We want a driverless platform carrier with a lift table, for plants that assemble heavy machines on legged steel tables. It drives under a table, picks it up and takes it to the next station. Aisles are tight, so it has to travel lengthwise, sideways and diagonally, and turn on the spot. Expect about 12 a year, sold project by project. It's a premium product: reliability comes before price.

The tables are fixed. They measure 1,200 mm long and 1,300 mm wide over the legs, with 1,100 mm clear between the legs and the underside at 430 mm. The legs stand on locating cones 100 mm high, so they must be lifted clear of those, within 15 s. Table and machine weigh up to 3,000 kg, with the centre of mass up to 1 m above the table's underside and up to 100 mm off centre sideways. Nothing is strapped down, so an emergency stop must not make it slide or tip. Keep the table level within 5 mm from side to side while lifting. We need 0.7 m/s empty and 0.4 m/s loaded, on indoor floors with 5 mm steps and 1 degree changes of slope. Keep it within 2.6 m wide, 3.1 m long and 1.7 t. It works an eight-hour shift with short charges at docks that give 48 V and 100 A. It has to pass ISO 3691-4.

We have an ordinary machine builder's shop for machining, fabrication, sheet work, painting, wiring and assembly, and the usual outside suppliers for castings, forgings, mouldings, extrusions, heat treatment, gears, circuit boards, hydraulics and controls.

---

Positions run from the front covers' face toward the rear; heights are above the floor.

**1. What the table leaves us**

The body must pass through a gap 1,100 mm wide and 430 mm high. I make it 964 mm wide, or 984 mm over plastic guide strips, which leaves 58 mm at each leg. The tops of the deck's pads are at 398 mm lowered and 568 mm raised; its two load sensors end 2 mm lower. A table at 430 mm therefore rises 138 mm and clears the cones by 38 mm.

**2. Standing wide without touching the legs**

The raised load's centre of mass is up to 1,568 mm high. I limit stops to 0.15 g. Oiled steel on steel may grip at only 0.1, so the loose table stands on four grooved rubber pads, each 100 × 320 mm and 8 mm thick. Such a stop acts like a sideways shift of 0.15 × 1,568 = 235 mm. With the 100 mm offset it is 335 mm, or 335 × 3,000/4,340 = 232 mm for load and vehicle together. The low vehicle's own inertia adds about 10 mm.

- All tracks inside the body: rear tracks could stand about 355 mm from the middle. With a pivoting front axle, the support at the load is then only 355 × 0.56 = 199 mm to each side. It tips.
- Rear tracks in outboard pods, 915 mm from the middle: the support is 513 mm to each side. I choose this.

The plan becomes a T. Between body and pods are slots 236 mm wide, open to the front, and the table's rear legs run into them. A table centred over the lift ends about 20 mm ahead of the cross box's lid and bolt heads.

**3. Driving sideways under 18 kN**

A rear track carries about 12.6 kN, half of what rests on the rear pair: 16.5 kN of load and an estimated 8.7 kN of vehicle. The offset adds 29.4 × 100/1,830 = 1.6 kN, and a sideways stop about 3.8 kN, which makes 18 kN.

- Four steered wheels need four steering drives besides the four travel drives.
- A wheel with oblique rollers puts the whole load on one or two rollers.
- A track with oblique rollers puts it on seven, 2.6 kN each. I choose this.

Each track has 22 rollers, 42 mm across, at 45 degrees. Tracks on a diagonal have rollers of the same hand, so that the axles form a diamond on the floor. Each roller sits in a 42CrMo4 carrier on four cam followers, which run on the edges of two 450 HB rails. Two side followers take the thrust. The C2052 chains only pull, because each carrier floats 2 mm on its shoulder screws.

**4. Torque at the sprockets**

The 12-tooth sprocket's pitch radius is 61.3 mm.

- Available: 79 N m / 0.0613 m = 1.29 kN per track, 5.2 kN for four. Diagonally only two tracks drive, with 2 × 1.29 × √2 = 3.6 kN.
- Needed, loaded: 2.1 kN of rolling drag (5 % assumed), 0.7 kN on a 1 degree slope and 1.3 kN to accelerate at 0.3 m/s², 4.1 kN together. Diagonally the rated torque covers drag and slope, and the peak covers the acceleration.
- Speed: 12 × 31.75 mm × 167 rpm = 1.06 m/s, or 1.06/√2 = 0.75 m/s diagonally. Gears of 24:1 would turn at 125 rpm and reach only 0.56 m/s diagonally, so I choose 18:1. The controller holds the vehicle to 0.7 m/s in every direction.
- A 5 mm step meets the track's end, which has a radius of 120 mm, and asks for about 0.3 of the track's load: 4.2 kN at 14.2 kN. The peak of 225 N m gives only 3.7 kN, so the other tracks must help. All four give 14.7 kN, and both rear ones on a step take 0.3 × 2 × 12.6 = 7.6 kN besides 2.8 kN of drag and slope.

The shaft is 35 mm in the gearbox, 38 mm in the sprockets and 25 mm in the bearing unit. Each motor has a spring-applied brake.

**5. Four tracks on an uneven floor**

The front pair hangs on a rocker with 2 degrees each way, or 22 mm between tracks 640 mm apart. Each track also pitches 1.2 degrees on a 50 mm stub axle. At 18 kN the journal bends at 18,000 × 91.5/12,270 = 134 MPa.

**6. Lifting from a low deck**

An upright cylinder of the type used here has 168 mm of dead length. With 170 mm of stroke and its eyes it needs 392 mm, and there are 343 mm between floor plate and lowered deck plate. So the cylinders lie flat.

Four 350 mm levers, each with a half-length link at its middle, turn the feet's horizontal travel into a plumb rise. The feet's force is the deck load times the ratio of foot distance to height, which falls from 310/163 = 1.9 to 108/333 = 0.32. With a deck of about 155 kg, the start needs 31 × 1.9 = 59 kN. Two 63 mm cylinders give that at 95 bar; relief is at 125 bar.

Two consequences follow:
- The relief cannot limit overload near the top. The safety controller works out the load from pressure and stroke, and stops the pump at 110 %.
- An empty deck pushes the feet with only 0.5 kN at the top, so it is powered down.

**7. Keeping both sides level**

Both cylinders hang on one valve, so something stiff must join left and right. A 60 × 10 mm tube crosses each pair of levers. An offset load twists it with 14.7 × 100/658 × 0.31 = 0.7 kN m, and the sides then differ by 1.6 mm. Tie bars join the front and rear feet.

**8. A frame that carries the body on its pods**

A 25 mm cross beam takes the rear tracks' load. It stays unbroken for 91 mm under the lift's notches. Alone it would see 18,000 × 563/34,500 = 294 MPa in S355, where the outer keel plate meets it; the floor plates welded to it and the rear wall share the load. With 100 mm of the rear floor plate counted in, the section modulus is 46,000 mm³, which makes 220 MPa against a yield of 345 MPa. Fatigue at the notches and the keels' welds is still to be worked out. Twin keel plates close the lift's forces between cylinder bases and links.

**9. Energy, leads and sight**

- Four 48 V, 30 Ah batteries hold 5.8 kWh. Four fifths of that lasts 6.6 h at 700 W. The rest of the shift needs about 12 minutes at 100 A.
- Leads run in a duct between the batteries and under the power pack. Hoses run outboard of the batteries, and partitions keep them from the electrics.
- The pods hide the rear from the two corner scanners, so there are four: nose, corners and tail.
- Motors, chains, bearings, hydraulics, batteries and controllers are bought; one small output board is made.

**10. Making twelve a year**

- Frame, levers and deck: mostly laser-cut S355 plate, welded. Pin seats are reamed after welding, so distortion does not matter there.
- Covers: folded sheet with welded seams; no press tools.
- Carriers: 1,056 a year, enough for investment casting. Only their seats are ground, after hardening.
- Rollers: polyurethane bonded to turned steel cores.
- Deck pads: 48 a year, NBR pressed in a plain mould by a supplier.
- Rails: cut from wear plate as sold, with edges and seats finished in one milling set-up.
- Shafts and pins: turned 42CrMo4.

**Assembly and service**

1. Weld the frame, ream and paint it.
2. Pin the rocker in and screw on its end plates.
3. Build the track modules on the bench, slide them on to their axles and retain each with one disc and screw.
4. Fit links, levers, cylinders and tie bars.
5. Fit power pack, electrics, leads and hoses.
6. Fit covers, pods, lids and nose. Bond the pads to the deck, then pin it on.
7. Slide the batteries in last, from the side under the raised deck, and fit their lid. They are changed the same way.

Two M16 screws prop the deck for work beneath it. Swing bolts tension the chains on the vehicle.

**Check against the brief**

- 3,000 kg: met by the cylinders, 95 of 125 bar; proof lift to be tested.
- Table gap: met, 984 mm wide and 398 mm high.
- Table length: met, with only about 20 mm behind the rear legs, so docking must be accurate.
- Cones: met, 138 mm of lift. The vehicle must then back out the way it came, because the rear cones stand in its slots.
- 15 s: met, 202 mm of rod travel at 18 mm/s takes 11 s.
- Level within 5 mm: to be tested. Tube twist alone gives 1.6 × 1,300/658 = 3.2 mm across the table's width. The pads bear 0.23 MPa and squeeze by about 0.4 mm, which adds 0.4 × 2 × 100/400 × 1,300/800 = 0.3 mm; the frame's twist comes on top.
- No tipping: met in a 0.15 g stop, by the vehicle with about 240 mm against 513 mm, and by the table on its pads with 0.15 × 1,000 + 100 = 250 mm against 400 mm to their middles. No sliding: to be tested on oily pads, also when the brakes alone stop the vehicle. A stop down a 1 degree slope needs a grip of 0.15 + 0.02 = 0.17, and the brakes with the drag need 0.12 + 0.05 = 0.17. Bare oily steel would miss that at 0.1; the pads are assumed to grip at 0.3. Missed for a light table when the brakes alone stop the vehicle: they pull with 4 × 4.5 N m × 18/0.0613 m = 5.3 kN whatever the load, so 500 kg on the deck needs a grip of 5.3/(1.84 × 9.81) + 0.05 = 0.34. If the pads do grip, a sideways stop brings that table to 0.34 × 1,000 + 100 = 440 mm, only 10 mm inside their outer edges. Its tipping therefore stays open too, until the brakes act more gently.
- All directions: to be tested on the floor; the track layout allows them.
- Speed: 0.7 m/s empty met in every direction, as the gears allow 1.06 m/s lengthwise and sideways and 0.75 m/s diagonally; 0.4 m/s loaded to be tested, as drag is assumed.
- Steps and slopes: to be tested lengthwise, not shown sideways. One roller may briefly bear about 10 kN on a step. Sideways is the harder case, because the step then meets rollers of only 21 mm radius. Taken as plain wheels, they ask for 0.85 of their load: 0.85 × 21.3 = 18.1 kN when both tracks of one side meet the step, against a peak of 14.7 kN. On that reckoning the vehicle would stall from a standstill. Larger rollers or stronger drives, and how far the oblique axles help, must be worked out before release.
- Size: met, 2,281 mm of 2,600 mm wide and about 2,780 mm of 3,100 mm long, both over the scanners' guards.
- 1.7 t: met on an estimate of 1,340 kg; to be weighed.
- Eight-hour shift: not shown. Dock charging is enough if the average stays at 700 W, but loaded driving alone takes 2.1 kN × 0.4 m/s = 0.84 kW before losses. The average has to be worked out from the plant's driving and waiting times.
- ISO 3691-4: missed. Only the scanners guard the deck's descent: it comes down only while their fields are clear. This is the weakest point. The deck's lower rim needs a safety edge that stops the descent; its room has to be worked out. The lowered rim is about 40 mm above the front covers but only 25 mm above the rear lid, and the batteries pass 5 mm under the raised one. All else in the standard is to be tested.
- Reliability: not shown; the life of treads, followers and chains has to be calculated, then proved in an endurance run.
- Cost: not costed.

**Open points**

The model that follows does not have the deck's safety edge yet. This holds up its release, and so does the sideways climb over a 5 mm step. It is also open how the brakes can stop a light table more gently when they act alone, and whether the cross beam's notches and welds withstand fatigue.

design.py (build123d, millimetres) builds the pieces and their assembly, and ends with product, the parts list, where each made piece names the folder of its shop programs. Its other words: bodies: what moves as one, the first standing still; joins: how the copies of a body hold; joints: a tree, each at 0 in the pose drawn; stops: copies that meet at the end of a range; loops: pins that close a linkage; couples: gears, screws, belts and cables; rolls: how it runs on the floor; cables: drawn only; order: each copy with the way it comes from, and how far; show: about six seconds of the product at work; along: threaded on before the wire is fixed; carries: the load of its use; yearly: how many are made in a year; spec: the ratings, loads, sizes and flows of such a product; drives: what moves each axis; tools: tool points with their payload. Part 1 of 6:

FILE: design.py
"""Low-profile omnidirectional AGV with a lift deck. x is across, y runs from the nose to the rear, z is up."""

import math
from functools import cache

from build123d import *


SIDES = (1, -1)
UP = (Align.CENTER, Align.CENTER, Align.MIN)
DOWN = (Align.CENTER, Align.CENTER, Align.MAX)
CLEAR = {3: 3.4, 4: 4.5, 5: 5.5, 6: 6.6, 8: 9, 10: 11, 12: 13.5, 16: 17.5}  # clearance holes, ISO 273
COARSE = {3: 0.5, 4: 0.7, 5: 0.8, 6: 1, 8: 1.25, 10: 1.5, 12: 1.75, 16: 2}  # pitches, ISO 261
CLINCH = {4: (5.4, 7.9), 5: (6.4, 8.7)}  # clinch nuts: hole and body

# ---- Track modules: all four of the same pieces, but for the hand of their rollers
# For industrial floors with steps to 5 mm and changes of slope to 1 degree. Seven segments share a rear track's 12.6 kN; on a step one bears up to 10 kN.
# The weight goes from roller to carrier, followers and rails, and the side thrust through guide rollers to the rails' inner faces, round both ends too. The chains only pull.
PITCH = 31.75  # double-pitch conveyor chain C2052 with A1 attachments, ISO 1275
CHAIN_ROLLER, CHAIN_INNER, CHAIN_PLATE, CHAIN_HIGH, CHAIN_PIN = 19.05, 9.53, 2, 15, 5.08
TAB_HIGH, TAB_HOLE, TAB_REACH, TAB_LONG = 11.1, 16, 24, 25.4
CHAIN_X, FLOAT = 23, 2  # each chain, from the middle of the track; how far a carrier may sink toward its attachments
DRIVER_D, DRIVER_THREAD, DRIVER_HOLE = 8, 6, 8.6  # the shoulder screws by which the chains pull a carrier
TEETH, TOOTH_WIDE, TOOTH_TIP = 12, 8.6, 67
RUN_LINKS = 16
CENTRES = RUN_LINKS * PITCH
PITCH_R = PITCH / 2 / math.sin(math.pi / TEETH)
ROLLER_D, ROLLER_END_D, ROLLER_L, ROLLER_ANGLE, ROLLER_RISE = 42, 40.5, 66, 45, 27  # the rise: its axle over the attachment's face
CORE_D, CORE_BORE, CORE_L, WAIST_D, WAIST_L, WAIST_RAMP = 26, 16, 67, 20, 18, 6
AXLE_D, AXLE_L, AXLE_SEAT, AXLE_WAY = 15, 90, 14.96, 15.02  # pressed into one ear, a slip fit in the other
RACE_D, RACE_W, RACE_SEAT = 21, 18, 20.98  # drawn cup needle bearing HK1518-RS, 14.4 kN static, in a seat of N6
THRUST_WASHER = (16, 30, 1.5)
CARRIER_T, CARRIER_HALF, CARRIER_GAP = 16, 63.5, 70.6
CARRIER_HRC = 32  # quenched and tempered: on a step in the floor one carrier bears most of its track's load
CARRIER_EDGE = [(CARRIER_HALF, 29), (37, 29), (24, 42), (-24, 19), (-34, 29), (-CARRIER_HALF, 29)]  # it nests with the next carrier
EAR_R, EAR_T, ROOT_R, TAB_POCKET = 11.5, 9.7, 1, (27.5, 49, 15)
TROUGH_D, TROUGH_R, RUN_OUT, RUN_OUT_R = ROLLER_D + 2, 4, 8, 12  # the roller's trough ends in a radius at each ear, and runs out gently beside it
FOLLOWER, GUIDE = (19, 8, 21, 11), (16, 6, 16, 8)  # cam followers KR19 and KR16: ring, stud, its length, and its plain part
FOLLOWER_D, FOLLOWER_W, FOLLOWER_Y, FOLLOWER_Z, GUIDE_PLAY = FOLLOWER[0], 11, 21, 7, 0.25
AXIS_Z = PITCH_R + TAB_HIGH + ROLLER_RISE + ROLLER_D / 2
MODULE_IN, MODULE_T, MODULE_HALF = 77, 12, 388
MODULE_OUT, RAIL_IN = MODULE_IN + MODULE_T, MODULE_IN - MODULE_T
MODULE_LOW, MODULE_HIGH = 15, 196
RAIL_EDGE = PITCH_R + TAB_HIGH + FOLLOWER_Z - FOLLOWER_D / 2  # from the sprockets' axes; round the ends a carrier sinks 0.7 on to it
RAIL_BORE, RAIL_CLAMP = 42, (70, 40)
LAP, LAP_T, LAP_PLAY, HORN = (166, 188), 5, 0.1, (30, 12, 2)  # the end rail's half lap, from the middle; its inner leaf; length, depth and blunt tip of its slanted joint
TONGUE_HALF, TONGUE_END, TONGUE_PLAY = 14, 120, 0.05
KEEPER_HALF, KEEPER_T, KEEPER_H, KEEPER_LEAD, KEEPER_SCREWS = 236, 12, 16, 60, range(-200, 201, 100)
KEEPER_Z = -(RAIL_EDGE + FOLLOWER_D + 0.5 + KEEPER_H / 2)
POST_AT, POST_D, POST_SPIGOT, POST_WASHER, POST_HEAD = (130, 32), 30, 20, 4, 16
TRUNNION_D, TRUNNION_BUSH, TRUNNION_FLANGE, SLEEVE_D, SLEEVE_SPIGOT, TILT = 50, 55, 2.5, 76, 66, 1.2
STUB_D, STUB_SHOULDER, STUB_GAP = 70, MODULE_OUT + TRUNNION_FLANGE, 6
TRUNNION_L = 2 * STUB_SHOULDER + 0.3
JOURNAL_D, GEAR_BORE, SEAT_D, COLLAR_D, KEY_W, KEY_H, KEY_DEEP, KEY_L, GEAR_KEY_L = 25, 35, 38, 46, 10, 8, 5, 40, 70
HUB_D, HUB_L, HUB_SCREW = 62, 42, 21
COLLAR_X = CHAIN_X - TOOTH_WIDE / 2
SEAT_X, SHAFT_X, GEAR_END_X = MODULE_OUT - 1, MODULE_OUT + 36, MODULE_OUT + 80  # the shoulders stay 2.7 clear of bearings and gearbox; grub screws, set last, locate each shaft
KEY_X, GEAR_KEY_X = COLLAR_X + 21.5, MODULE_OUT + 41
UNIT_BOLT, UNIT_HOLE, UNIT_FLANGE, UNIT_W, UNIT_L, UNIT_WASHER, UNIT_GRUB = 49.5, 11.5, 14, 68, 130, 2, 31  # oval flange unit of size 205, for bolts M10
SPIGOT_D, GEAR_FLANGE, MOTOR_D, MOTOR_L = 70, 14, 110, 375
TAKE_IN, TAKE_UP = 2, 13  # the idler's travel from its place with a new chain: 1.9 % of wear
JACK_EYE, JACK_L, JACK_Y, JACK_T, JACK_NUT = (20, 12), 75, 340, 15, 8.4  # a swing bolt draws each idler bearing toward the track's end
JACK_HIGH = UNIT_FLANGE + JACK_EYE[1] / 2
BAR_Y, BAR_T, TENON_H, BAR_SCREW, SLOT_ROOM = 90, 20, 40, 36, 0.75  # room on each side of a plate in its slot
YOKE_X = STUB_SHOULDER + STUB_GAP + BAR_T  # the back of an axle plate or stop arm, from the middle of its track
CLAMP_D, CLAMP_T = 66, 10
SCRAPER_T, SCRAPER_Z, SCRAPER_LOW, LIP_T, LIP_Z = 4, (40, 64), 10, 3, (3, 30)
FRONT_TRACK, REAR_TRACK = (320, 432), (915, 2020)

# ---- Body and front covers
BELLY, TOP, SHOULDER, HALF, SKIN = 29, 260, 246, 482, 2
COVER_IN, CROWN_X, SHOULDER_X, CORNER = 184, 386, 406, 46
BROW_Y, BROW_Z = 30, 217  # the sloping front edge
COVER_NOTCH, COVER_END, COVER_TAIL = (293, 775), 886, 960
SKIRT_LOW = 20
SKIRT = [(135, SKIRT_LOW), (860, SKIRT_LOW), (938, BELLY), (COVER_TAIL, 54), (COVER_TAIL, 214)]
COVER_TOE = [(119, BELLY), (119, 54), (COVER_IN, 120)]
COVER_TOP_SCREWS = [(200, 54 + 239 * k) for k in range(4)]
COVER_SIDE_SCREWS, COVER_TOE_SCREW = [(943, 66), (943, 199)], (130, 38)
CENTRE_T, CENTRE_END = 4, 988
HATCH = (-149, 122, 102, 315)
HATCH_SCREWS, HATCH_EYES = ([(x, y) for x in (-138, 111) for y in rows] for rows in ((116, 301), (208.5,)))
HOOD_AT, HOOD_W, HOOD_H, HOOD_BENDS = (8, 635), 100, 25, (24, 38, 62)
HOOD_SCREWS = [(x, y) for x in (-39, 39) for y in (-51, 51)]
CENTRE_SCREWS = [(x, y) for x in (-160, 160) for y in (70, 720)]  # flush and black
STRIP_Z, STRIP_H, STRIP_T, STRIP_EDGE, STRIP_END = 163, 44, 10, 3, 1925
STRIP_BAR_IN, STRIP_BAR_SEATS, STRIP_BAR_END, STRIP_BAR_SCREW = 446, (415, 456), 891, 399  # it lies in notches of front plate and bulkhead
FRONT_STRIP_SCREWS, REAR_STRIP_SCREWS = [(72, 8), (140, 6), (509, 6), (876, 6), (944, 8)], [(976, 8), (1041, 6), (1438, 6), (1835, 6)]
LEAD_IN_SCREWS = (26, 48)
PANEL_IN, PANEL_SCREW_Z = 388, 61
PANEL_SCREWS, GRILLE_SCREWS = (1003, 1298, 1602, 1851), (1034, 1135, 1231, 1622, 1721, 1815)
VENTS, VENT_Z, VENT_PITCH, VENT_COUNT = (1135, 1721), 104, 20, 8

# ---- Frame weldment: a toe jack fits under the front plate and under each outrigger
FLOOR_T, PLATE_T, WALL_T = 8, 12, 8
FLOOR_Z = BELLY + FLOOR_T
SPINE_X, SPINE_Z, LEDGE_X, LEDGE_T = 168, 252, 215, 6
WEB_Y, HORN_Y, REAMER_WAY = (745, 825), 882, 28
FRONT_Y, FRONT_HALF, FRONT_Z = SKIN + PLATE_T, 430, 214
BULKHEAD_Y, BULKHEAD_T = 850, 15
WALL_X, WALL_Z = HALF - SKIN - WALL_T, 241
BOX_Y, BOX_T, BOX_END, BOX_X, BOX_Z, OUTRIGGER_T = 1950, 25, 2470, 735, 272, 15
BAY_Y, BAY_T, BAY_HALF, BAY_Z = (1353, 1770), 10, 275, 297
MOTOR_HOLE, ROCKER_H, ROCK, WEB_X = 140, 100, 2, 585
DUCT, HIGH_DUCT = (90, 48, 140), (75, 188, 244)  # half width, floor and roof of the cable ways
REAR_FAN, FRONT_FAN, FAN, FAN_T, FAN_BOLTS, FAN_GUARD_T = (200, 200), (0, 110), 120, 25, 105, 3
PARTITION_T, ENTRY_Y, ENTRY_Z, ENTRY_HOLE = 3, (2170, REAR_TRACK[1] + CENTRES / 2, 2420), 246, 25  # entries for the small leads, the motor's, and the rear panel's
HOSE_Y, HOSE_X, HOSE_Z, HOSE_HOLE = 1310, 430, 90, 36
LUG_T, LUG_HOLE, FRONT_LUG, FRONT_LUG_R, REAR_LUG, REAR_LUG_R = 15, 24, (132, 255, 222), 26, (2517, 208), 30  # four eyes for shackles, to lift, lash or tow the empty vehicle
KEY_WAY = 16  # lets a hexagon bit through to an idler's inner bolts

# ---- Lift: four straight-line linkages
STATIONS, LIFT_X, PAYLOAD = (915, 1730), 329, 3000
LEVER, FOOT_Z, HEAD_Z, STROKE = 350, 185, 518, 170
FOOT_UP = math.sqrt(LEVER**2 - (HEAD_Z - FOOT_Z) ** 2)  # the foot behind the head, deck raised
FOOT_DOWN = math.sqrt(LEVER**2 - (HEAD_Z - STROKE - FOOT_Z) ** 2)
RAM_TRAVEL = FOOT_DOWN - FOOT_UP
FOOT, KNEE = (FOOT_UP, FOOT_Z - HEAD_Z), (FOOT_UP / 2, (FOOT_Z - HEAD_Z) / 2)  # from the head
LEVER_SHAPE = [(0, 0, 28), (-15, -138, 18), (10, -256, 15), (*FOOT, 30), (105, -146, 36)]
TUBE_AT, TUBE_D, TUBE_WALL, CAP_T = (50, -95), 60, 10, 4  # the cross tubes keep both sides in step under a load that stands off centre
PIN_D, BUSH_D, EYE_T, EYE_R, FORK_GAP, EYE_SHIM, LEAD_IN = 25, 28, 20, 28, 22, 0.8, 0.5  # the shims are picked to suit each welded fork
PIN_FLANGE, PIN_FLANGE_T, PIN_SCREW = 50, 3.5, 19
CHEEK_X = (FORK_GAP + PLATE_T) / 2  # lever and keel plates, from the linkage's plane
FORK_HALF = FORK_GAP / 2 + PLATE_T
TUBE_HALF = LIFT_X + FORK_HALF - CAP_T
TIE_T, TIE_H, WASHER_T, SHIM_T = 15, 50, 4, 1.2
TIE_X = FORK_HALF + 4.5 + TIE_T / 2
GUIDE_X, GUIDE_Z, WHEEL_D, OVERRUN = TIE_X + (TIE_T + PLATE_T) / 2 + 1.5, 241, 47, 3
PIN_L, FOOT_GRIP, CLIP_T, CLIP_GROOVE = 2 * FORK_HALF + 1.5, TIE_X + GUIDE_X + (TIE_T + PLATE_T) / 2 + SHIM_T + 0.5, 1.2, 23.9
GUIDE_SHAPE = [(60, FLOOR_Z), (60, 195), (14, 212), (14, GUIDE_Z), (60, GUIDE_Z), (163, 333), (200, 333), (218, 280), (214, GUIDE_Z), (365, GUIDE_Z), (365, FLOOR_Z)]
REST_AT, REST_D, DOWEL_D, DOWEL_DROP = (186, 295), 86, 10, 25
PROP_AT, PROP_D, PROP_PARK = (117, 265), 16, (500, 230)  # for work under the raised deck, two screws from the rear wall go through guide plates into the levers
SWITCHES = [(29, 227), (306, 227)]  # deck raised, deck lowered: the lever covers each by 5 mm at that end only
KEEL_Z, NOTCH_X, NOTCH_BAY, NOTCH_R = 146, (280, 393), (450, 215), 26  # the box beam's notch for the lift widens into a bay for hoses and leads
CROSSING_Z, CROSSING_ROOM, CROSSING_R, BRIDGE_Z = 120, 1, 9, 152  # keels and guide plates bridge the notch's floor
RAM_CLOSED, RAM_STROKE, RAM_BORE, RAM_ROD, RAM_TUBE = 378, 210, 63, 35, 73
RAM_BASE = STATIONS[1] + FOOT_UP + RAM_CLOSED + RAM_STROKE  # the end of the cylinders' stroke stops the raised deck

# ---- Deck
DECK_HALF, DECK_Y, DECK_Z, DECK_T, DECK_CORNER = 460, (492, 2000), (470, 550), 10, 52
DECK_MID = sum(DECK_Y) / 2
BEAM_W, BEAM_WALL, BEAM_SET, END_T = 60, 4, 95, 8
BEAM_HOLE = 30  # plugged, once the lugs are reamed in line through it
RIB_T, RIB_H, RIB_AHEAD, RIB_HOLE = 15, 50, 40, -250
RIBS = (STATIONS[0] - RIB_AHEAD - RIB_T, 1295, STATIONS[1] - RIB_AHEAD - RIB_T)
GUARD_T, GUARD_X, GUARD_SCREWS = 4, 318, [(20, 482), (54, 482), (32, 531)]
CLIP_X, CLIP_W, DECK_CLIP_T = 362, 18, 6
DECK_SCREW = (128, 510)  # flush; it closes a thread for a load's locator
DECK_WINDOW, LOAD_SENSORS = (25, 115, 610, 690), [(0, 780), (0, 1900)]
DECK_PAD, DECK_PAD_X, DECK_GROOVE = (100, 320, 8), 400, (5, 3, 20)  # width, length and thickness; the grooves' width, depth and pitch

# ---- Nose
NOSE_T, NOSE_Y, NOSE_Z, NOSE_LOW = 3, -79, 262, 48
RECESS_X, CHEEK_HALF, NOSE_HALF, CHIN = 84, 200, 243, (100, 118)
WING = [(337, NOSE_Z - NOSE_T), (365, 215), (361, 151), (312, 121), (NOSE_HALF + 4, 116), (150, NOSE_LOW)]
WING_END, WING_RIM = 28, 9
CHEEK_NOTCH = [(50, 186), (9, 186), (-9, 200), (-9, 210), (9, 224), (50, 224)]  # in the slanted wall, from its middle
JAW_T, JAW_TIP, JAW_ROOT, JAW_Z = 4, (38, -158), (92, -82), (93, 128)
JAW_RIM, JAW_RIM_END = 14, -100
NOSE_SCANNER_Z, VISOR = 101, [(RECESS_X, -NOSE_T), (RECESS_X, -66), (56, -100), (29, -136)]
BUTTON_Y, BUTTON_HALF, STOP_AT, RESET_AT = -55, 60, (0, 224), (-42, 238)
BUTTON_PLATE, BUTTON_SCREWS = (56, 195, 258), [(50, 253), (50, 201)]
DOCK_LENSES, DOCK_SCREWS, DOCK_CABLE_Z, JAW_EYE = [(0, 80), (0, 58)], [(-13, 69), (13, 69)], 92, (74, 85)
CAP_SCREWS = [(74, -56), (74, -23)]
LIGHT_AT, LIGHT_SCREWS = (143, 203), [(-44, 47), (44, 47), (-44, -47), (44, -19)]
LIGHT_SLOTS = [(111, 238, 117, 243), (110, 219, 152, 246), (110, 201, 177, 243), (110, 183, 178, 226), (112, 166, 178, 208), (135, 163, 176, 189)]
PAD_AT, PAD_TILT, PAD_SCREW, CHEEK_SCREWS = (148, 116), 35, 29, [(182, 146), (110, 74)]
NOSE_BOLT, LAMPS, AERIAL_Z = (283, 190), [(263, 165), (325, 160)], 160
LOOP_Z, LOOP_T, LOOP_FEET, LOOP_CORNER, LOOP_ROUND = 214, 20, (259, 341), 9, 8
LOOP_Y, LOOP_PLATE = -2 * NOSE_T, (246, 353, 179, 225)
LOOP_OUT = [(246, LOOP_Y), (278, -94), (422, -94), (422, -74), (352, LOOP_Y)]
LOOP_IN = [(322, LOOP_Y), (392, -74), (292, -74), (267, LOOP_Y)]

# ---- Rear pods, corner brackets and lids
POD_IN, POD_OUT, POD_Y, POD_Z, POD_SHOULDER, POD_LOW = 728, 1063, (1528, 2440), 275, 248, 20
POD_CROWN, POD_STEP, POD_BROW, POD_TAIL = 942, 982, 22, 42
POD_SCREWS, EARTH_STUD, TAPE_T = (1990, 2100, 2210, 2320, 2375), (817, 140), 1
POD_TOP_HOLES, POD_DRAIN = [(756, 2120), (756, 2310)], (966, 27)
POD_WINDOW = [(1700, 202), (2360, 202), (2360, 112), (2253, 57), (1700, 57)]
EDGE_STRIP, EDGE_SCREWS = [(735, 32), (745, 22), (762, 22), (762, 165), (745, 220), (735, 220)], (50, 147)
BRACKET_TIP, BRACKET_Y, BRACKET_X, BRACKET_BEVEL = 764, (1440, 1463), (1133, 1105), 229
BRACKET_FRONT = [(1084, 155), (1064, 153), (1048, 128), (969, 128), (866, BRACKET_BEVEL)]
BRACKET_SIDE = [(1489, 155), (1518, 152), (1545, 119), (1560, 119), (1615, BRACKET_BEVEL)]
FRONT_PANE = [(906, 213), (1068, 213), (1068, 189), (1038, 143), (977, 143)]
STOP_PLATE, STOP_PLATE_SCREWS = [(44, 23), (31.5, -23)], [(36, 17), (27, -17)]
SIDE_PANE = [(1518, 208), (1594, 208), (1555, 140), (1518, 176)]
CORNER_SCANNER_Z, GUARD_Z, TAB_Z, TAB_SCREW = 143, 57, 175, (22, 200)
SCANNER_AXIS, SCANNER_H, SCANNER_SCREW, SCANNER_PLUG = 85, 80, (30, 20), 55
PLUG_WINDOW, PLUG_SEAT, PLUG_L = (40, 32, 6), 4, 44  # a scanner's M12 plug, IEC 61076-2-101, and room to turn its nut
ARM_Y, ARM_Z, ARM_W, ARM_WALL, ARM_BOLT = 1574, 160, 50, 3, (22, 42)  # a tube from the outrigger carries each corner's scanner and stop button
ARM_FOOT, ARM_PAD = (72, 110, 10), (90, 64, 218, 6)  # width, height and thickness; width, lower and upper edge, and thickness
LID_T, LID_SCREWS_X, REAR_AERIAL = 3, (130, 410, 612), (644, 1988)
STRAP_X, STRAP_Y, STRAP_T, STRAP_BOLTS = 706, (2000, 2425), 5, (2036, 2154, 2271, 2389)
FASCIA = [(HALF + 2, 26), (520, 24), (540, 42), (BOX_X - 2, 42), (BOX_X - 2, BOX_Z), (HALF + 2, BOX_Z)]
FASCIA_BOLTS = [(508, 46), (680, 250)]
BATTERY_LID = [(299, 1345), (356, 1284), (356, 1595), (270, 1778)]
SKIRT_Y, SKIRT_X, SKIRT_SCREWS, BAY_SCREW_X = (1345, 1595), (284, 354), [(294, 1357), (338, 1422)], 120
HANDLE_AT, HANDLE_SCREW = (210, 1705), 40

# ---- Electrics: name: length over the flanges, width, height, and where each stands
PANEL_Y, PANEL_HALF, PANEL_T, SPACER = (2010, 2450), 272, 5, 8
PANEL_Z = FLOOR_Z + SPACER + PANEL_T
PANEL_FEET = [(175, PANEL_Y[0] + 12), (260, PANEL_Y[1] - 12)]
PANEL_UNITS = {
    "Servo drive": (150, 70, 110, [(235, 2088, 90), (-235, 2088, -90)]),
    "Distribution block": (300, 110, 48, [(0, 2098)]),
    "Main fuse": (100, 40, 40, [(-200, 2192)]),
    "Contactor": (90, 55, 70, [(-85, 2192)]),
    "Precharge contactor": (90, 55, 70, [(25, 2192)]),
    "Converter": (170, 80, 50, [(180, 2208)]),
    "Navigation computer": (200, 110, 65, [(-165, 2298)]),
    "Safety controller": (150, 100, 95, [(30, 2304)]),
    "Network switch": (130, 70, 90, [(195, 2298)]),
    "Vehicle controller": (190, 70, 50, [(130, 2400)]),
}
WAYS = ("service", "converter", "charge", "live", "front left", "front right", "switched", "pump", "rear right", "rear left")  # the block's, from -x
WAY_PITCH, STUD_Y, MINUS_HIGH, STUD_HIGH = 26, 35, 28, 12  # each has a minus stud M8 on the low front tier and a plus stud behind it, between ribs
FRONT_UNITS = {"Servo drive": [(83, 800), (-83, 800)], "Contactor": [(48, FRONT_TRACK[1])], "Sensor hub": [(78, 75)], "Radio": [(-78, 75)]}
SMALL_UNIT, FLANGE_T = (120, 60, 45), 3
BOARD_OUTPUTS, BOARD_SUPPLY, BOARD_CONTROL = [(16 * k - 48, 27) for k in range(7)], (-50, -27), (0, -27)  # plugs: four brakes, the cylinders' valves, the pack's lowering coil, the fans
BOARD_AT, BOARD, BOARD_HOLES, BOARD_Z = (-130, 2398), (140, 70, 1.6), (130, 60), PANEL_Z - PANEL_T + 12
BATTERY, BATTERY_X, BATTERY_Y, BATTERY_SCREWS = (200, 192, 205), 172, (1461, 1661), (93, 55)  # each passes between side panel and raised deck
BATTERY_PLUG = (106, 40, 170)  # its face, half length and height
PACK_AT, PACK_FEET, PACK_FOOT_T, PACK_Z, PACK_PORT = (0, 1150), [(190, -102), (190, 102)], 8, 250, (100, 60)
ISOLATOR_AT, SOCKET_AT = (-115, 190), (-215, 190)
SIGNAL_AT, SIGNAL_PANEL, SIGNAL_WINDOW, SIGNAL_PITCH = (620, 188), (190, 76), (160, 42), 56  # at each rear corner a stop button, a beacon and a sounder
SIGNAL_SCREWS = [(s * 86, e * 29) for s in SIDES for e in SIDES]
SIDE_LIGHT, SIDE_LIGHT_AT = (600, 12, 4), (2030, 186)  # a warning strip shines through each pod's smoked pane
SPINE_LAMP_HOLE, POD_CABLE_HOLE, SIDE_CABLE_WAY, SWITCH_CABLE_X = (32, 165), (2120, 225), (410, 135), 424
CABLE_HOLE, ISOLATOR_HOLE, ISOLATOR_BOLTS, ISOLATOR_FLANGE, ISOLATOR_DEEP = 14, 59, 55, 8, 45


# ======== Helpers


def across(x):
    """The plane at x, with y and z as its coordinates."""
    return Plane.YZ.offset(x)


def along(y):
    """The plane at y, with x and z as its coordinates; it faces the nose."""
    return Plane.XZ.offset(-y)


def facing(point, way, x_dir=None):
    """The place at a point whose z axis looks that way."""
    return Location(Plane(origin=point, z_dir=way, x_dir=x_dir))


def both(half):
    """A closed outline from its half on the +x side."""
    return [*half, *[(-p[0], *p[1:]) for p in reversed(half) if p[0]]]


def pairs(points):
    """Each point and its mirror image across x = 0."""
    return [(s * p[0], *p[1:]) for s in SIDES for p in points]


def twins(places, hand=-1):
    """Each place and its twin on the other side of the vehicle, for pieces that are symmetric about their x = 0 (hand 1: their y = 0)."""
    flip = lambda v: Vector(-v.X, v.Y, v.Z)
    return [*places, *[facing(flip(p.origin), flip(p.z_dir), flip(p.x_dir) * hand) for p in map(Plane, places)]]


def outline(points, mode=Mode.ADD):
    """A polygon where its corners say, whichever way round they are given."""
    area = sum(a[0] * b[1] - b[0] * a[1] for a, b in zip(points, [*points[1:], points[0]]))
    return Polygon(*(points if area > 0 else points[::-1]), align=None, mode=mode)


def hull(discs):
    """The outline of a belt round (x, y, radius) discs, given counter-clockwise."""
    ways = [math.atan2(b[1] - a[1], b[0] - a[0]) - math.acos((a[2] - b[2]) / math.dist(a[:2], b[:2])) for a, b in zip(discs, [*discs[1:], discs[0]])]
    rim = lambda disc, a: (disc[0] + disc[2] * math.cos(a), disc[1] + disc[2] * math.sin(a))
    edges = []
    for k, disc in enumerate(discs):
        turn = (ways[k] - ways[k - 1]) % math.tau
        edges.append(Edge.make_three_point_arc(*(rim(disc, ways[k] - turn * f) for f in (1, 0.5, 0))))
        edges.append(Edge.make_line(rim(disc, ways[k]), rim(discs[(k + 1) % len(discs)], ways[k])))
    return Face(Wire(edges))


def window(x0, x1, y0, y1, radius=0, mode=Mode.SUBTRACT):
    """A rectangle between four limits."""
    with Locations(((x0 + x1) / 2, (y0 + y1) / 2)):
        if radius:
            RectangleRounded(abs(x1 - x0), abs(y1 - y0), radius, mode=mode)
        else:
            Rectangle(abs(x1 - x0), abs(y1 - y0), mode=mode)


def circles(points, d, mode=Mode.SUBTRACT):
    with Locations(*points):
        Circle(d / 2, mode=mode)


def drill(places, d, depth):
    """Holes down the -z axis of each place."""
    with Locations(*places):
        Cylinder(d / 2, depth, align=DOWN, mode=Mode.SUBTRACT)


def tap(places, d, depth):
    """Blind threads; the core hole goes two pitches further, and ends in the drill's point."""
    core, floor = round(d - COARSE[d] + 0.01, 1) / 2, -depth - 2 * COARSE[d]
    hole = turned([(0, 0), (d / 2, 0), (d / 2, -depth), (core, -depth), (core, floor), (0, floor - 0.6 * core)])
    with Locations(*places):
        add(hole, mode=Mode.SUBTRACT)


def countersink(places, d, depth):
    """Holes for ISO 10642 screws of size d, their heads flush."""
    with Locations(*places):
        CounterSinkHole(CLEAR[d] / 2, 1.12 * d, depth, 90)


def seat(places, d, thick):
    """A reamed seat for a bush, through a plate that stands about each place, with a lead-in at both ends."""
    half = [(0, thick / 2), (d / 2 + LEAD_IN, thick / 2), (d / 2, thick / 2 - LEAD_IN)]
    with Locations(*places):
        add(turned(whole(half)), mode=Mode.SUBTRACT)


def whole(half):
    """A turned profile from its half above z = 0."""
    return [*half, *[(r, -z) for r, z in reversed(half)]]


def quartered(quarter):
    """A closed outline from its corners in the first quadrant, given from the x axis up."""
    return both([*[(x, -y) for x, y in reversed(quarter)], *quarter])


def turned(profile):
    """A solid of revolution about z, from its (radius, z) corners."""
    with BuildPart() as part:
        with BuildSketch(Plane.XZ):
            outline(profile)
        revolve(axis=Axis.Z)
    return part.part


def block(x0, x1, y0, y1, z0, z1, mode=Mode.ADD):
    with Locations(((x0 + x1) / 2, (y0 + y1) / 2, (z0 + z1) / 2)):
        Box(abs(x1 - x0), abs(y1 - y0), abs(z1 - z0), mode=mode)


def other_side(part):
    """The mirror image, for the vehicle's other side."""
    with BuildPart() as twin:
        add(part)
        mirror(about=Plane.YZ, mode=Mode.REPLACE)
    return twin.part


def folded(facets, thick, outward, loose=None):
    """One blank folded on the brake. facets: the corners of each flat face of its outer skin, and the number of the facet that it is folded from.
    outward: the way the first facet looks. Facets that meet without a fold leave a seam, which is welded and dressed.
    loose: a facet that is cut apart and welded in; then the blank and that facet are given back."""
    radius = thick
    loops = [[Vector(p) for p in corners] for corners, _ in facets]
    edges_of = lambda loop: list(zip(loop, loop[1:] + loop[:1]))
    normal = lambda loop: sum((a.cross(b) for a, b in edges_of(loop)), Vector()).normalized()
    meets = lambda loop, a, b: any((p - a).length + (q - b).length < 0.01 for p, q in edges_of(loop))
    if normal(loops[0]).dot(Vector(outward)) < 0:
        loops[0].reverse()
    for loop, (_, parent) in list(zip(loops, facets))[1:]:
        if any(meets(loops[parent], a, b) for a, b in edges_of(loop)):
            loop.reverse()
    solids, tangents = [], {}
    for k, loop in enumerate(loops):
        n, lines = normal(loop), []
        for a, b in edges_of(loop):
            way, back = (b - a).normalized(), 0
            other = next((j for j, o in enumerate(loops) if j != k and meets(o, b, a)), None)
            fold = other is not None and loose not in (k, other) and (facets[k][1] == other or facets[other][1] == k)
            if other is not None:
                angle = math.atan2(n.cross(normal(loops[other])).dot(way), n.dot(normal(loops[other])))
                inner = thick * (angle > 0)
                back = (radius * fold + inner) * math.tan(abs(angle) / 2) + (0 if fold else 0.02 if loose in (k, other) else 0.25)
            lines.append((a + n.cross(way) * back, way, (other, angle) if fold else None))
        corners = []
        for (p, u, _), (q, v, _) in zip(lines[-1:] + lines[:-1], lines):
            corners.append(p + u * ((q - p).cross(v).dot(n) / u.cross(v).dot(n)))
        for (a, b), (_, _, fold) in zip(edges_of(corners), lines):
            if fold:
                tangents[k, fold[0]] = (a, b, fold[1], n)
        solids.append(Solid.extrude(Face(Wire.make_polygon(corners)), -n * thick))
    for k, parent in [(k, facet[1]) for k, facet in enumerate(facets) if k not in (0, loose)]:
        (a, b, angle, n), (c, d, _, _) = tangents[parent, k], tangents[k, parent]
        way = (b - a).normalized()
        start, end = max(0, (d - a).dot(way)) + 0.5, min((b - a).length, (c - a).dot(way)) - 0.5
        p, q = a + way * start, a + way * end
        centre = p - n * (radius + thick if angle > 0 else -radius)
        strip = Face(Wire.make_polygon([p, q, q - n * thick, p - n * thick]))
        solids.append(Solid.revolve(strip, abs(math.degrees(angle)), Axis(centre, way if angle > 0 else -way)))
    patch = solids.pop(loose) if loose else None
    blank = solids[0].fuse(*solids[1:], tol=1e-4).clean()
    return (blank, patch) if loose else blank


# ======== Standard parts, to their standards' sizes


def socket(key, top, deep):
    with BuildPart() as recess:
        with BuildSketch(Plane.XY.offset(top)):
            RegularPolygon(key / 2, 6, major_radius=False)
        extrude(amount=-deep)
    return recess.part


@cache
def make_screw(standard, d, length):
    """ISO4762 cap, ISO7380 button, ISO10642 countersunk, ISO4017 hexagon and ISO4026 set screws."""
    r, tip = d / 2, [(d / 2, 0.1 * d - length), (0.4 * d, -length), (0, -length)]
    with BuildPart() as screw:
        if standard == "ISO4762":
            head, key = {3: (5.5, 2.5), 4: (7, 3), 5: (8.5, 4), 6: (10, 5), 8: (13, 6), 10: (16, 8), 12: (18, 10), 16: (24, 14)}[d]
            add(turned([(0, d), (head / 2 - 0.1 * d, d), (head / 2, 0.9 * d), (head / 2, 0), (r, 0), *tip]))
            add(socket(key, d, 0.55 * d), mode=Mode.SUBTRACT)
        elif standard == "ISO7380":
            head, key = {3: (5.7, 2), 4: (7.6, 2.5), 5: (9.5, 3), 6: (10.5, 4), 8: (14, 5)}[d]
            with BuildSketch(Plane.XZ):
                with BuildLine():
                    Polyline((head / 2, 0.08 * d), (head / 2, 0), (r, 0), *tip, (0, 0.55 * d), (0.42 * d, 0.55 * d))
                    RadiusArc((0.42 * d, 0.55 * d), (head / 2, 0.08 * d), d)
                make_face()
            revolve(axis=Axis.Z)
            add(socket(key, 0.55 * d, 0.35 * d), mode=Mode.SUBTRACT)
        elif standard == "ISO10642":
            add(turned([(0, 0), (1.12 * d, 0), (r, -0.62 * d), *tip]))
            add(socket(0.63 * d, 0, 0.4 * d), mode=Mode.SUBTRACT)
        elif standard == "ISO4017":
            flats, high = {6: (10, 4), 8: (13, 5.3), 10: (16, 6.4), 12: (18, 7.5)}[d]
            add(turned([(0, 0), (r, 0), *tip]))
            add(socket(flats, high, high))
        else:
            add(turned([(0, 0), (r, 0), *tip]))
            add(socket(r, 0, 0.6 * d), mode=Mode.SUBTRACT)
    return screw.part


@cache
def make_nut(d, flats, high):
    with BuildPart() as nut:
        add(socket(flats, high, high))
        Cylinder(d / 2, high, align=UP, mode=Mode.SUBTRACT)
    return nut.part


def make_clinch_nut(d):
    """Its shank is pressed into the sheet below z = 0."""
    hole, body = CLINCH[d]
    with BuildPart() as nut:
        add(turned([(d / 2, -0.9), (hole / 2, -0.9), (hole / 2, 0), (body / 2, 0), (body / 2, 2), (d / 2, 2)]))
    return nut.part


@cache
def make_ring(bore, outside, wide):
    """Washers, bushes and spacers, standing on z = 0."""
    with BuildPart() as ring:
        Cylinder(outside / 2, wide, align=UP)
        Cylinder(bore / 2, wide, align=UP, mode=Mode.SUBTRACT)
    return ring.part


# ======== Track module. Its own frame: the middle between the sprockets' axes, the drive end toward +y


def link_places():
    """Where each link of a chain lies, x across the track, z away from the loop; the even ones are outer links."""
    count, pins = 2 * RUN_LINKS + TEETH, []
    for k in range(count):
        flip, s = divmod((k - 0.5) % count, count / 2)
        turn = max(s - RUN_LINKS, 0) * 2 * math.pi / TEETH
        pin = Vector(0, min(s, RUN_LINKS) * PITCH - CENTRES / 2 + PITCH_R * math.sin(turn), PITCH_R * math.cos(turn))
        pins.append(-pin if flip else pin)
    return [Location((p + q) / 2, (math.degrees(math.atan2(q.Z - p.Z, q.Y - p.Y)), 0, 0)) for p, q in zip(pins, pins[1:] + pins[:1])]


def make_chain():
    """It only pulls the segments, which float on its shoulder screws. The attachments point to -x."""
    # The links are drawn as one solid
    inner_x, outer_x = CHAIN_INNER / 2, CHAIN_INNER / 2 + CHAIN_PLATE + 0.1
    ends = [(-PITCH / 2, 0), (PITCH / 2, 0)]
    with BuildPart() as inner:
        with BuildSketch(across(inner_x), across(-inner_x - CHAIN_PLATE)):
            SlotCenterToCenter(PITCH, CHAIN_HIGH)
        extrude(amount=CHAIN_PLATE)
        with BuildSketch(across(0)):
            circles(ends, CHAIN_ROLLER, Mode.ADD)
        extrude(amount=inner_x, both=True)
    with BuildPart() as outer:
        with BuildSketch(across(outer_x), across(-outer_x - CHAIN_PLATE)):
            SlotCenterToCenter(PITCH, CHAIN_HIGH)
        extrude(amount=CHAIN_PLATE)
        with BuildSketch(across(0)):
            circles(ends, CHAIN_PIN, Mode.ADD)
        extrude(amount=outer_x + CHAIN_PLATE + 1.5, both=True)
        block(-outer_x - CHAIN_PLATE, -outer_x, -TAB_LONG / 2, TAB_LONG / 2, 0, TAB_HIGH)
        block(-TAB_REACH, -outer_x, -TAB_LONG / 2, TAB_LONG / 2, TAB_HIGH - CHAIN_PLATE, TAB_HIGH)
        block(-TAB_HOLE - 5, -TAB_HOLE + 5, -5, 5, TAB_HIGH - 7, TAB_HIGH)  # weld nut
        drill([Pos(-TAB_HOLE, 0, TAB_HIGH)], DRIVER_THREAD, 7)
    with BuildPart() as chain:
        add([(inner if k % 2 else outer).part.moved(at) for k, at in enumerate(link_places())])
    return chain.part


def make_sprocket():
    """Teeth from z = 0, the hub behind them, the keyway and its set screw toward +x."""
    with BuildPart() as sprocket:
        with BuildSketch():
            Circle(TOOTH_TIP)
            with PolarLocations(PITCH_R, TEETH, 180 / TEETH):
                Circle(CHAIN_ROLLER / 2 + 0.1, mode=Mode.SUBTRACT)
                outline([(-2.5, -9.2), (9, -14.5), (9, 14.5), (-2.5, 9.2)], Mode.SUBTRACT)
        extrude(amount=TOOTH_WIDE)
        Cylinder(HUB_D / 2, HUB_L, align=UP)
        Cylinder(SEAT_D / 2 + 0.01, HUB_L, align=UP, mode=Mode.SUBTRACT)
        block(0, SEAT_D / 2 + 3.3, -KEY_W / 2, KEY_W / 2, 0, HUB_L, Mode.SUBTRACT)
        drill([facing((HUB_D / 2, 0, HUB_SCREW), (1, 0, 0))], 6, 12)
    return sprocket.part


def make_key(long=KEY_L):
    """DIN 6885 A 10 x 8, along z, on its underside at x = 0."""
    with BuildPart() as key:
        with BuildSketch(across(0)):
            SlotOverall(long, KEY_W, rotation=90)
        extrude(amount=KEY_H)
    return key.part


def shaft_half(end, journal_d):
    """Radius and place of the corners of a sprocket shaft, from its collar to one end."""
    journal, seat, collar = journal_d / 2 - 0.01, SEAT_D / 2 - 0.01, COLLAR_D / 2
    return [(collar, COLLAR_X - 1), (collar - 1, COLLAR_X), (seat, COLLAR_X), (seat, SEAT_X - 0.5), (seat - 0.5, SEAT_X), (journal, SEAT_X), (journal, end - 1), (journal - 1, end), (0, end)]


BEARING_END, GEARBOX_END = shaft_half(SHAFT_X, JOURNAL_D), shaft_half(GEAR_END_X, GEAR_BORE)


def sprocket_shaft(far_end, keyways):
    with BuildPart() as shaft:
        add(turned([*[(r, -z) for r, z in far_end[::-1]], *BEARING_END]))
        for z, d, long in keyways:
            with BuildSketch(across(d / 2 - KEY_DEEP)):
                with Locations((0, z)):
                    SlotOverall(long, KEY_W, rotation=90)
            extrude(amount=KEY_DEEP, mode=Mode.SUBTRACT)
    return shaft.part


IDLER_KEYWAYS = [(KEY_X, SEAT_D, KEY_L), (-KEY_X, SEAT_D, KEY_L)]
DRIVE_KEYWAYS = [*IDLER_KEYWAYS, (-GEAR_KEY_X, GEAR_BORE, GEAR_KEY_L)]


def make_drive_shaft():
    return sprocket_shaft(GEARBOX_END, DRIVE_KEYWAYS)


def make_idler_shaft():
    return sprocket_shaft(BEARING_END, IDLER_KEYWAYS)


def make_bearing_housing():
    """With the outer ring of its insert."""
    with BuildPart() as housing:
        with BuildSketch():
            outline([(57, 13.6), (12.7, 31.5), (-12.7, 31.5), (-57, 13.6), (-57, -13.6), (-12.7, -31.5), (12.7, -31.5), (57, -13.6)])
            Circle(UNIT_W / 2)
            circles(pairs([(UNIT_BOLT, 0)]), UNIT_L - 2 * UNIT_BOLT, Mode.ADD)
            circles(pairs([(UNIT_BOLT, 0)]), UNIT_HOLE)
        extrude(amount=UNIT_FLANGE)
        add(turned([(0, UNIT_FLANGE), (32, UNIT_FLANGE), (31, 27), (0, 27)]))
        add(turned([(0, 0), (29, 0), (29, 7), (17, 7), (17, 12), (20, 12), (20, 20), (17, 20), (17, 25), (26, 25), (26, 27), (0, 27)]), mode=Mode.SUBTRACT)
    return housing.part


GRUBS = [Rot(0, 0, angle) * facing((JOURNAL_D / 2 - 0.01, 0, UNIT_GRUB), (1, 0, 0)) for angle in (30, 150)]  # where their tips bear


def make_bearing_inner():
    with BuildPart() as ring:
        add(turned([(JOURNAL_D / 2, 1.7), (16.95, 1.7), (16.95, 12.05), (19.95, 12.05), (19.95, 19.95), (16.95, 19.95), (16.95, 35.8), (JOURNAL_D / 2, 35.8)]))
        drill([at * Pos(0, 0, 5) for at in GRUBS], 6, 6)
    return ring.part


GEAR_SCREWS = pairs([(UNIT_BOLT, UNIT_BOLT), (UNIT_BOLT, -UNIT_BOLT)])
MOTOR_GLANDS = [(facing((50, y, MOTOR_L - 20), (1, 0, 0)), d) for y, d in ((14, 28), (-12, 12), (-26, 12))]  # power, encoder, brake
POSTS = [(s * POST_AT[0], e * POST_AT[1]) for s in SIDES for e in SIDES]


def make_gearmotor():
    """Flange on z = 0; planetary gearbox, motor, brake and encoder follow along z. Its fixed leads leave the terminal box toward +x."""
    with BuildPart() as case:
        with BuildSketch():
            RectangleRounded(120, 120, 10)
            circles(GEAR_SCREWS, CLEAR[8])
        extrude(amount=GEAR_FLANGE)
        r, box = MOTOR_D / 2, MOTOR_L - 40
        add(turned([(0, -5), (SPIGOT_D / 2 - 1, -5), (SPIGOT_D / 2 - 0.045, -4), (SPIGOT_D / 2 - 0.045, 0), (r, 0), (r, 105), (r - 8, 110), (r - 8, 125), (r, 125), (r, 290), (r - 3, 292), (r - 3, box), (0, box)]))
        block(-30, 30, -36, 36, box, MOTOR_L)
        block(r - 5, r + 11, -9, 9, box - 30, box - 12)  # the brake's hand release: its lever lies flat, and latches when swung aside
        block(r + 6, r + 11, -6, 6, box - 100, box - 30)
        for at, d in MOTOR_GLANDS:
            with Locations(at):
                Cylinder(d / 2, 20, align=DOWN)
        add(turned([(0, -5), (25.05, -5), (25.05, 10), (29, 10), (29, 78), (25.05, 78), (25.05, 88), (0, 88)]), mode=Mode.SUBTRACT)
    return case.part


def make_gearmotor_output():
    """The gearbox's hollow shaft."""
    with BuildPart() as sleeve:
        add(turned([(GEAR_BORE / 2, 1.7), (25, 1.7), (25, 10.05), (28.95, 10.05), (28.95, 77.95), (25, 77.95), (25, 86), (GEAR_BORE / 2, 86)]))
        block(0, GEAR_BORE / 2 + 3.3, -KEY_W / 2, KEY_W / 2, 0, 88, Mode.SUBTRACT)
    return sleeve.part


def make_module_plate():
    """Side plate, for a gearbox or a bearing unit at the drive end; it stands about x = 0. Two reamed holes locate it on the posts."""
    low, high, drive = MODULE_LOW - AXIS_Z, MODULE_HIGH - AXIS_Z, CENTRES / 2
    with BuildPart() as plate:
        with BuildSketch(across(0)):
            outline(both([(MODULE_HALF, low), (MODULE_HALF, 0), (MODULE_HALF - 70, high)]))
            circles([(drive, 0)], SPIGOT_D)
            circles([(drive + y, z) for y, z in GEAR_SCREWS], 8)
            circles([(drive + s * UNIT_BOLT, 0) for s in SIDES], 10)
            with Locations((-drive - (TAKE_UP - TAKE_IN) / 2, 0)):
                SlotCenterToCenter(TAKE_UP + TAKE_IN, SEAT_D + 2, mode=Mode.SUBTRACT)
                with Locations(*pairs([(UNIT_BOLT, 0)])):
                    SlotCenterToCenter(TAKE_UP + TAKE_IN, CLEAR[10] + 1, mode=Mode.SUBTRACT)
            circles(POSTS[::3], POST_SPIGOT)
            circles(POSTS[1:3], POST_SPIGOT + 0.5)
            Circle(SLEEVE_SPIGOT / 2 + 0.25, mode=Mode.SUBTRACT)
            circles([(y, KEEPER_Z) for y in KEEPER_SCREWS], CLEAR[5])
        extrude(amount=MODULE_T / 2, both=True)
        tap([facing((0, s * MODULE_HALF, z - AXIS_Z), (0, s, 0)) for s in SIDES for z in SCRAPER_Z], 6, 12)
    return plate.part


RAIL_HOLES = [*pairs([RAIL_CLAMP]), *[(-y, -z) for y, z in pairs([RAIL_CLAMP])], *[(CENTRES / 2 + s * UNIT_BOLT, 0) for s in SIDES]]  # to hold it on the mill; the last two clear the bearing's screws
END_HOLES = pairs([(UNIT_BOLT, 0)])
END_LAP = [CENTRES / 2 - y - TAKE_IN - 0.5 for y in LAP]  # from the idler's axis: the end of its outer leaf, and the start of its inner one
END_TONGUE = CENTRES / 2 - TONGUE_END - TAKE_IN
END_JOINT = [(END_LAP[1] - HORN[0], RAIL_EDGE), (END_LAP[1], RAIL_EDGE - HORN[1]), (END_LAP[1], HORN[1] - RAIL_EDGE), (END_LAP[1] - HORN[0], -RAIL_EDGE)]


def rail(allowance=0):
    """The followers run on its edge, round the drive's axis too. Its horns lie toward the idler. It stands about x = 0, its outer face toward +x."""
    edge, (long, deep, tip) = RAIL_EDGE + allowance, HORN
    horn = LAP[1] + long * (deep - tip) / deep
    half = [(CENTRES / 2, edge), (-horn, edge), (-horn, RAIL_EDGE - tip), (-LAP[1], RAIL_EDGE - deep)]
    with BuildPart() as plate:
        with BuildSketch(across(0)):
            outline([*half, *[(y, -z) for y, z in half[::-1]]])
            circles([(CENTRES / 2, 0)], 2 * edge, Mode.ADD)
            circles([(CENTRES / 2, 0)], RAIL_BORE)
            window(-horn, -TONGUE_END, allowance - TONGUE_HALF, TONGUE_HALF - allowance)
            circles([(-TONGUE_END, 0)], 2 * (TONGUE_HALF - allowance))
            Circle(SLEEVE_SPIGOT / 2 - allowance, mode=Mode.SUBTRACT)
            circles(POSTS, POST_SPIGOT - 2 * allowance)
            circles(RAIL_HOLES, CLEAR[10])
        extrude(amount=MODULE_T / 2, both=True)
    return plate.part

def make_track_rail():
    with BuildPart() as plate:
        add(rail())
        block(LAP_T - LAP_PLAY - MODULE_T / 2, MODULE_T, -CENTRES, -LAP[0], -AXIS_Z, AXIS_Z, Mode.SUBTRACT)
    return plate.part


def end_rail(allowance=0):
    """Carries the rail round the idler, and is clamped with its bearing; its tongue slides in the rail, and keeps their edges in line. It stands about x = 0."""
    edge, tongue, lead = RAIL_EDGE + allowance, TONGUE_HALF - TONGUE_PLAY + allowance, END_TONGUE - 3 - allowance
    with BuildPart() as plate:
        with BuildSketch(across(0)):
            Circle(edge)
            window(0, END_LAP[0], -edge, edge, mode=Mode.ADD)
            outline([(0, -tongue), (lead, -tongue), (END_TONGUE, 3 - TONGUE_HALF), (END_TONGUE, TONGUE_HALF - 3), (lead, tongue), (0, tongue)])
            for s in SIDES:  # run-out for the cutter
                window(END_LAP[0] - 8, END_LAP[0], s * (TONGUE_HALF - 1), s * 2 * TONGUE_HALF)
            Circle(RAIL_BORE / 2, mode=Mode.SUBTRACT)
            circles(END_HOLES, 10)
        extrude(amount=MODULE_T / 2, both=True)
    return plate.part


def make_end_rail():
    """Its inner leaf starts on a slant, so that a guide roller bridges the joint at any take-up."""
    with BuildPart() as plate:
        add(end_rail())
        with BuildSketch(across(-MODULE_T / 2)):
            outline([*END_JOINT, (END_TONGUE, -RAIL_EDGE), (END_TONGUE, RAIL_EDGE)])
        extrude(amount=LAP_T + LAP_PLAY, mode=Mode.SUBTRACT)
    return plate.part


def make_keeper():
    """Lies along x with its back on z = 0. Its edge toward +y keeps the followers at the rail when the track is lifted; nothing rubs on it."""
    lead = math.tan(math.radians(KEEPER_LEAD))
    with BuildPart() as keeper:
        Box(2 * (KEEPER_HALF + KEEPER_H), KEEPER_H, KEEPER_T, align=UP)
        for s in SIDES:
            split(bisect_by=Plane((s * KEEPER_HALF, 0, 0), z_dir=(s, lead, 0)), keep=Keep.BOTTOM)
        drill([Pos(x, 0, KEEPER_T) for x in KEEPER_SCREWS], 5, KEEPER_T)
    return keeper.part


def spigoted(d, spigot_d, end):
    """Half the outside of a piece that stands between the rails, from one end to its shoulder."""
    r = spigot_d / 2 - 0.025
    return [(r - 1, end), (r, end - 1), (r, RAIL_IN), (d / 2, RAIL_IN)]


POST_END, POST_THREAD = spigoted(POST_D, POST_SPIGOT, MODULE_OUT - 1), 24
SLEEVE_END = spigoted(SLEEVE_D, SLEEVE_SPIGOT, MODULE_OUT)


def make_module_post():
    """Its spigots pass through rail and side plate."""
    end = POST_END[0][1]
    with BuildPart() as post:
        add(turned(whole([(0, end), *POST_END])))
        tap([facing((0, 0, s * end), (0, 0, s)) for s in SIDES], 10, POST_THREAD)
    return post.part


def make_pivot_sleeve():
    """Takes the vehicle's weight from the stub axle to both rails."""
    with BuildPart() as sleeve:
        add(turned(whole([(0, MODULE_OUT), *SLEEVE_END])))
        seat([Pos()], TRUNNION_BUSH, 2 * MODULE_OUT)
    return sleeve.part


def make_sleeve_bush():
    """Its flange seats on z = 0."""
    bore, r = TRUNNION_D / 2, TRUNNION_BUSH / 2
    with BuildPart() as bush:
        add(turned([(bore, -27.5), (r, -27.5), (r, 0), (32.5, 0), (32.5, TRUNNION_FLANGE), (bore + 1.5, TRUNNION_FLANGE), (bore, TRUNNION_FLANGE - 1.5)]))
    return bush.part


def make_jack_block():
    """A fork for the swing bolt, welded to a side plate along its edge at x = 0."""
    tip = JACK_HIGH + 11
    with BuildPart() as lug:
        with BuildSketch():
            outline([(0, -20), (tip, -13), (tip, 13), (0, 20)])
            with Locations((tip, 0)):
                SlotCenterToCenter(2 * (tip - JACK_HIGH + 1), CLEAR[10], mode=Mode.SUBTRACT)
        extrude(amount=JACK_T)
    return lug.part


JACK_SHANK = facing((JACK_L, 0, JACK_EYE[1] / 2), (1, 0, 0))


def make_jack_screw():
    """Swing bolt DIN 444; its eye lies on z = 0, and its shank along x."""
    outside, thick = JACK_EYE
    with BuildPart() as bolt:
        Cylinder(outside / 2, thick, align=UP)
        with Locations(JACK_SHANK):
            Cylinder(5, JACK_L, align=DOWN)
        drill([Pos(0, 0, thick)], 10.1, thick)
    return bolt.part


def make_module_clamp():
    """Screwed to a stub axle's end, it keeps the module on with 0.3 of end play."""
    with BuildPart() as clamp:
        with BuildSketch():
            Circle(CLAMP_D / 2)
            Circle(CLEAR[12] / 2, mode=Mode.SUBTRACT)
        extrude(amount=CLAMP_T)
    return clamp.part


def make_scraper():
    """Pushes nuts and stones out of the rollers' way; it lies on z = 0."""
    with BuildPart() as scraper:
        with BuildSketch():
            window(-MODULE_OUT, MODULE_OUT, SCRAPER_LOW, SCRAPER_Z[1] + 10, 3, Mode.ADD)
            circles(pairs([(MODULE_IN + MODULE_T / 2, z) for z in SCRAPER_Z]), CLEAR[6])
        extrude(amount=SCRAPER_T)
    return scraper.part


def make_scraper_lip():
    """Bonded to the scraper; it sweeps up swarf, and bends at a step."""
    with BuildPart() as lip:
        with BuildSketch():
            window(-MODULE_OUT, MODULE_OUT, *LIP_Z, 2, Mode.ADD)
        extrude(amount=LIP_T)
    return lip.part


def axle_place(hand):
    """The middle of a carrier's roller, looking the way that its axle comes in from."""
    angle = math.radians(ROLLER_ANGLE)
    return facing((0, 0, ROLLER_RISE), (hand * math.cos(angle), math.sin(angle), 0), (0, 0, 1))


FOLLOWER_PLACES = [facing((s * CARRIER_HALF, e * FOLLOWER_Y, FOLLOWER_Z), (s, 0, 0)) for s in SIDES for e in SIDES]
GUIDE_PLACES = [facing((s * (RAIL_IN - GUIDE_PLAY - GUIDE[0] / 2), 0, 0), (0, 0, -1)) for s in SIDES]
DRIVER_PLACES = [Pos(s * (CHAIN_X + TAB_HOLE), 0, CARRIER_T) for s in SIDES]


def trough(axle, long, radius):
    """The room round a roller, with rounded ends."""
    with BuildPart() as room:
        with BuildSketch(Plane(axle.origin, axle.z_dir, (0, 0, 1))):
            RectangleRounded(long, TROUGH_D, radius)
            split(bisect_by=Plane.XZ)
        revolve(axis=Axis(axle.origin, axle.z_dir))
    return room.part


def carrier_casting():
    """The right-hand carrier before it is drilled; its foot is z = 0. Two pockets keep it off the chains' attachments."""
    axle, gap, (near, far, half) = Plane(axle_place(1)), CARRIER_GAP / 2, TAB_POCKET
    with BuildPart() as casting:
        with BuildSketch() as plan:
            outline([*CARRIER_EDGE, *[(-x, -y) for x, y in CARRIER_EDGE]])
            fillet(plan.vertices(), 2)
        extrude(amount=CARRIER_T)
        add(trough(axle, CARRIER_GAP + 2 * RUN_OUT, RUN_OUT_R), mode=Mode.SUBTRACT)
        with BuildSketch(axle):
            Circle(EAR_R)
            window(-ROLLER_RISE, 0, -EAR_R, EAR_R, mode=Mode.ADD)
        extrude(amount=gap + EAR_T, both=True)
        fillet([e for e in casting.edges(Select.NEW) if e.is_interior], ROOT_R)
        add(trough(axle, CARRIER_GAP, TROUGH_R), mode=Mode.SUBTRACT)
        with BuildSketch():
            for s in SIDES:
                window(s * near, s * far, -half, half, 2, Mode.ADD)
        extrude(amount=FLOAT, mode=Mode.SUBTRACT)
        fillet(casting.edges().filter_by_position(Axis.Z, FLOAT, FLOAT), ROOT_R)
    return casting.part


def make_right_carrier():
    """The axle is seated in both ears, which are ground in line; the holes for the followers' studs are ground at the mouth and tapped behind."""
    with BuildPart() as carrier:
        add(carrier_casting())
        drill([axle_place(1) * Pos(0, 0, CARRIER_GAP / 2 + EAR_T)], AXLE_WAY, EAR_T)
        drill([axle_place(1) * Pos(0, 0, -CARRIER_GAP / 2)], AXLE_SEAT, EAR_T)
        drill(DRIVER_PLACES, DRIVER_HOLE, CARRIER_T)
        drill(GUIDE_PLACES, GUIDE[1], CARRIER_T)
        tap(FOLLOWER_PLACES, FOLLOWER[1], FOLLOWER[2] + 1)
    return carrier.part
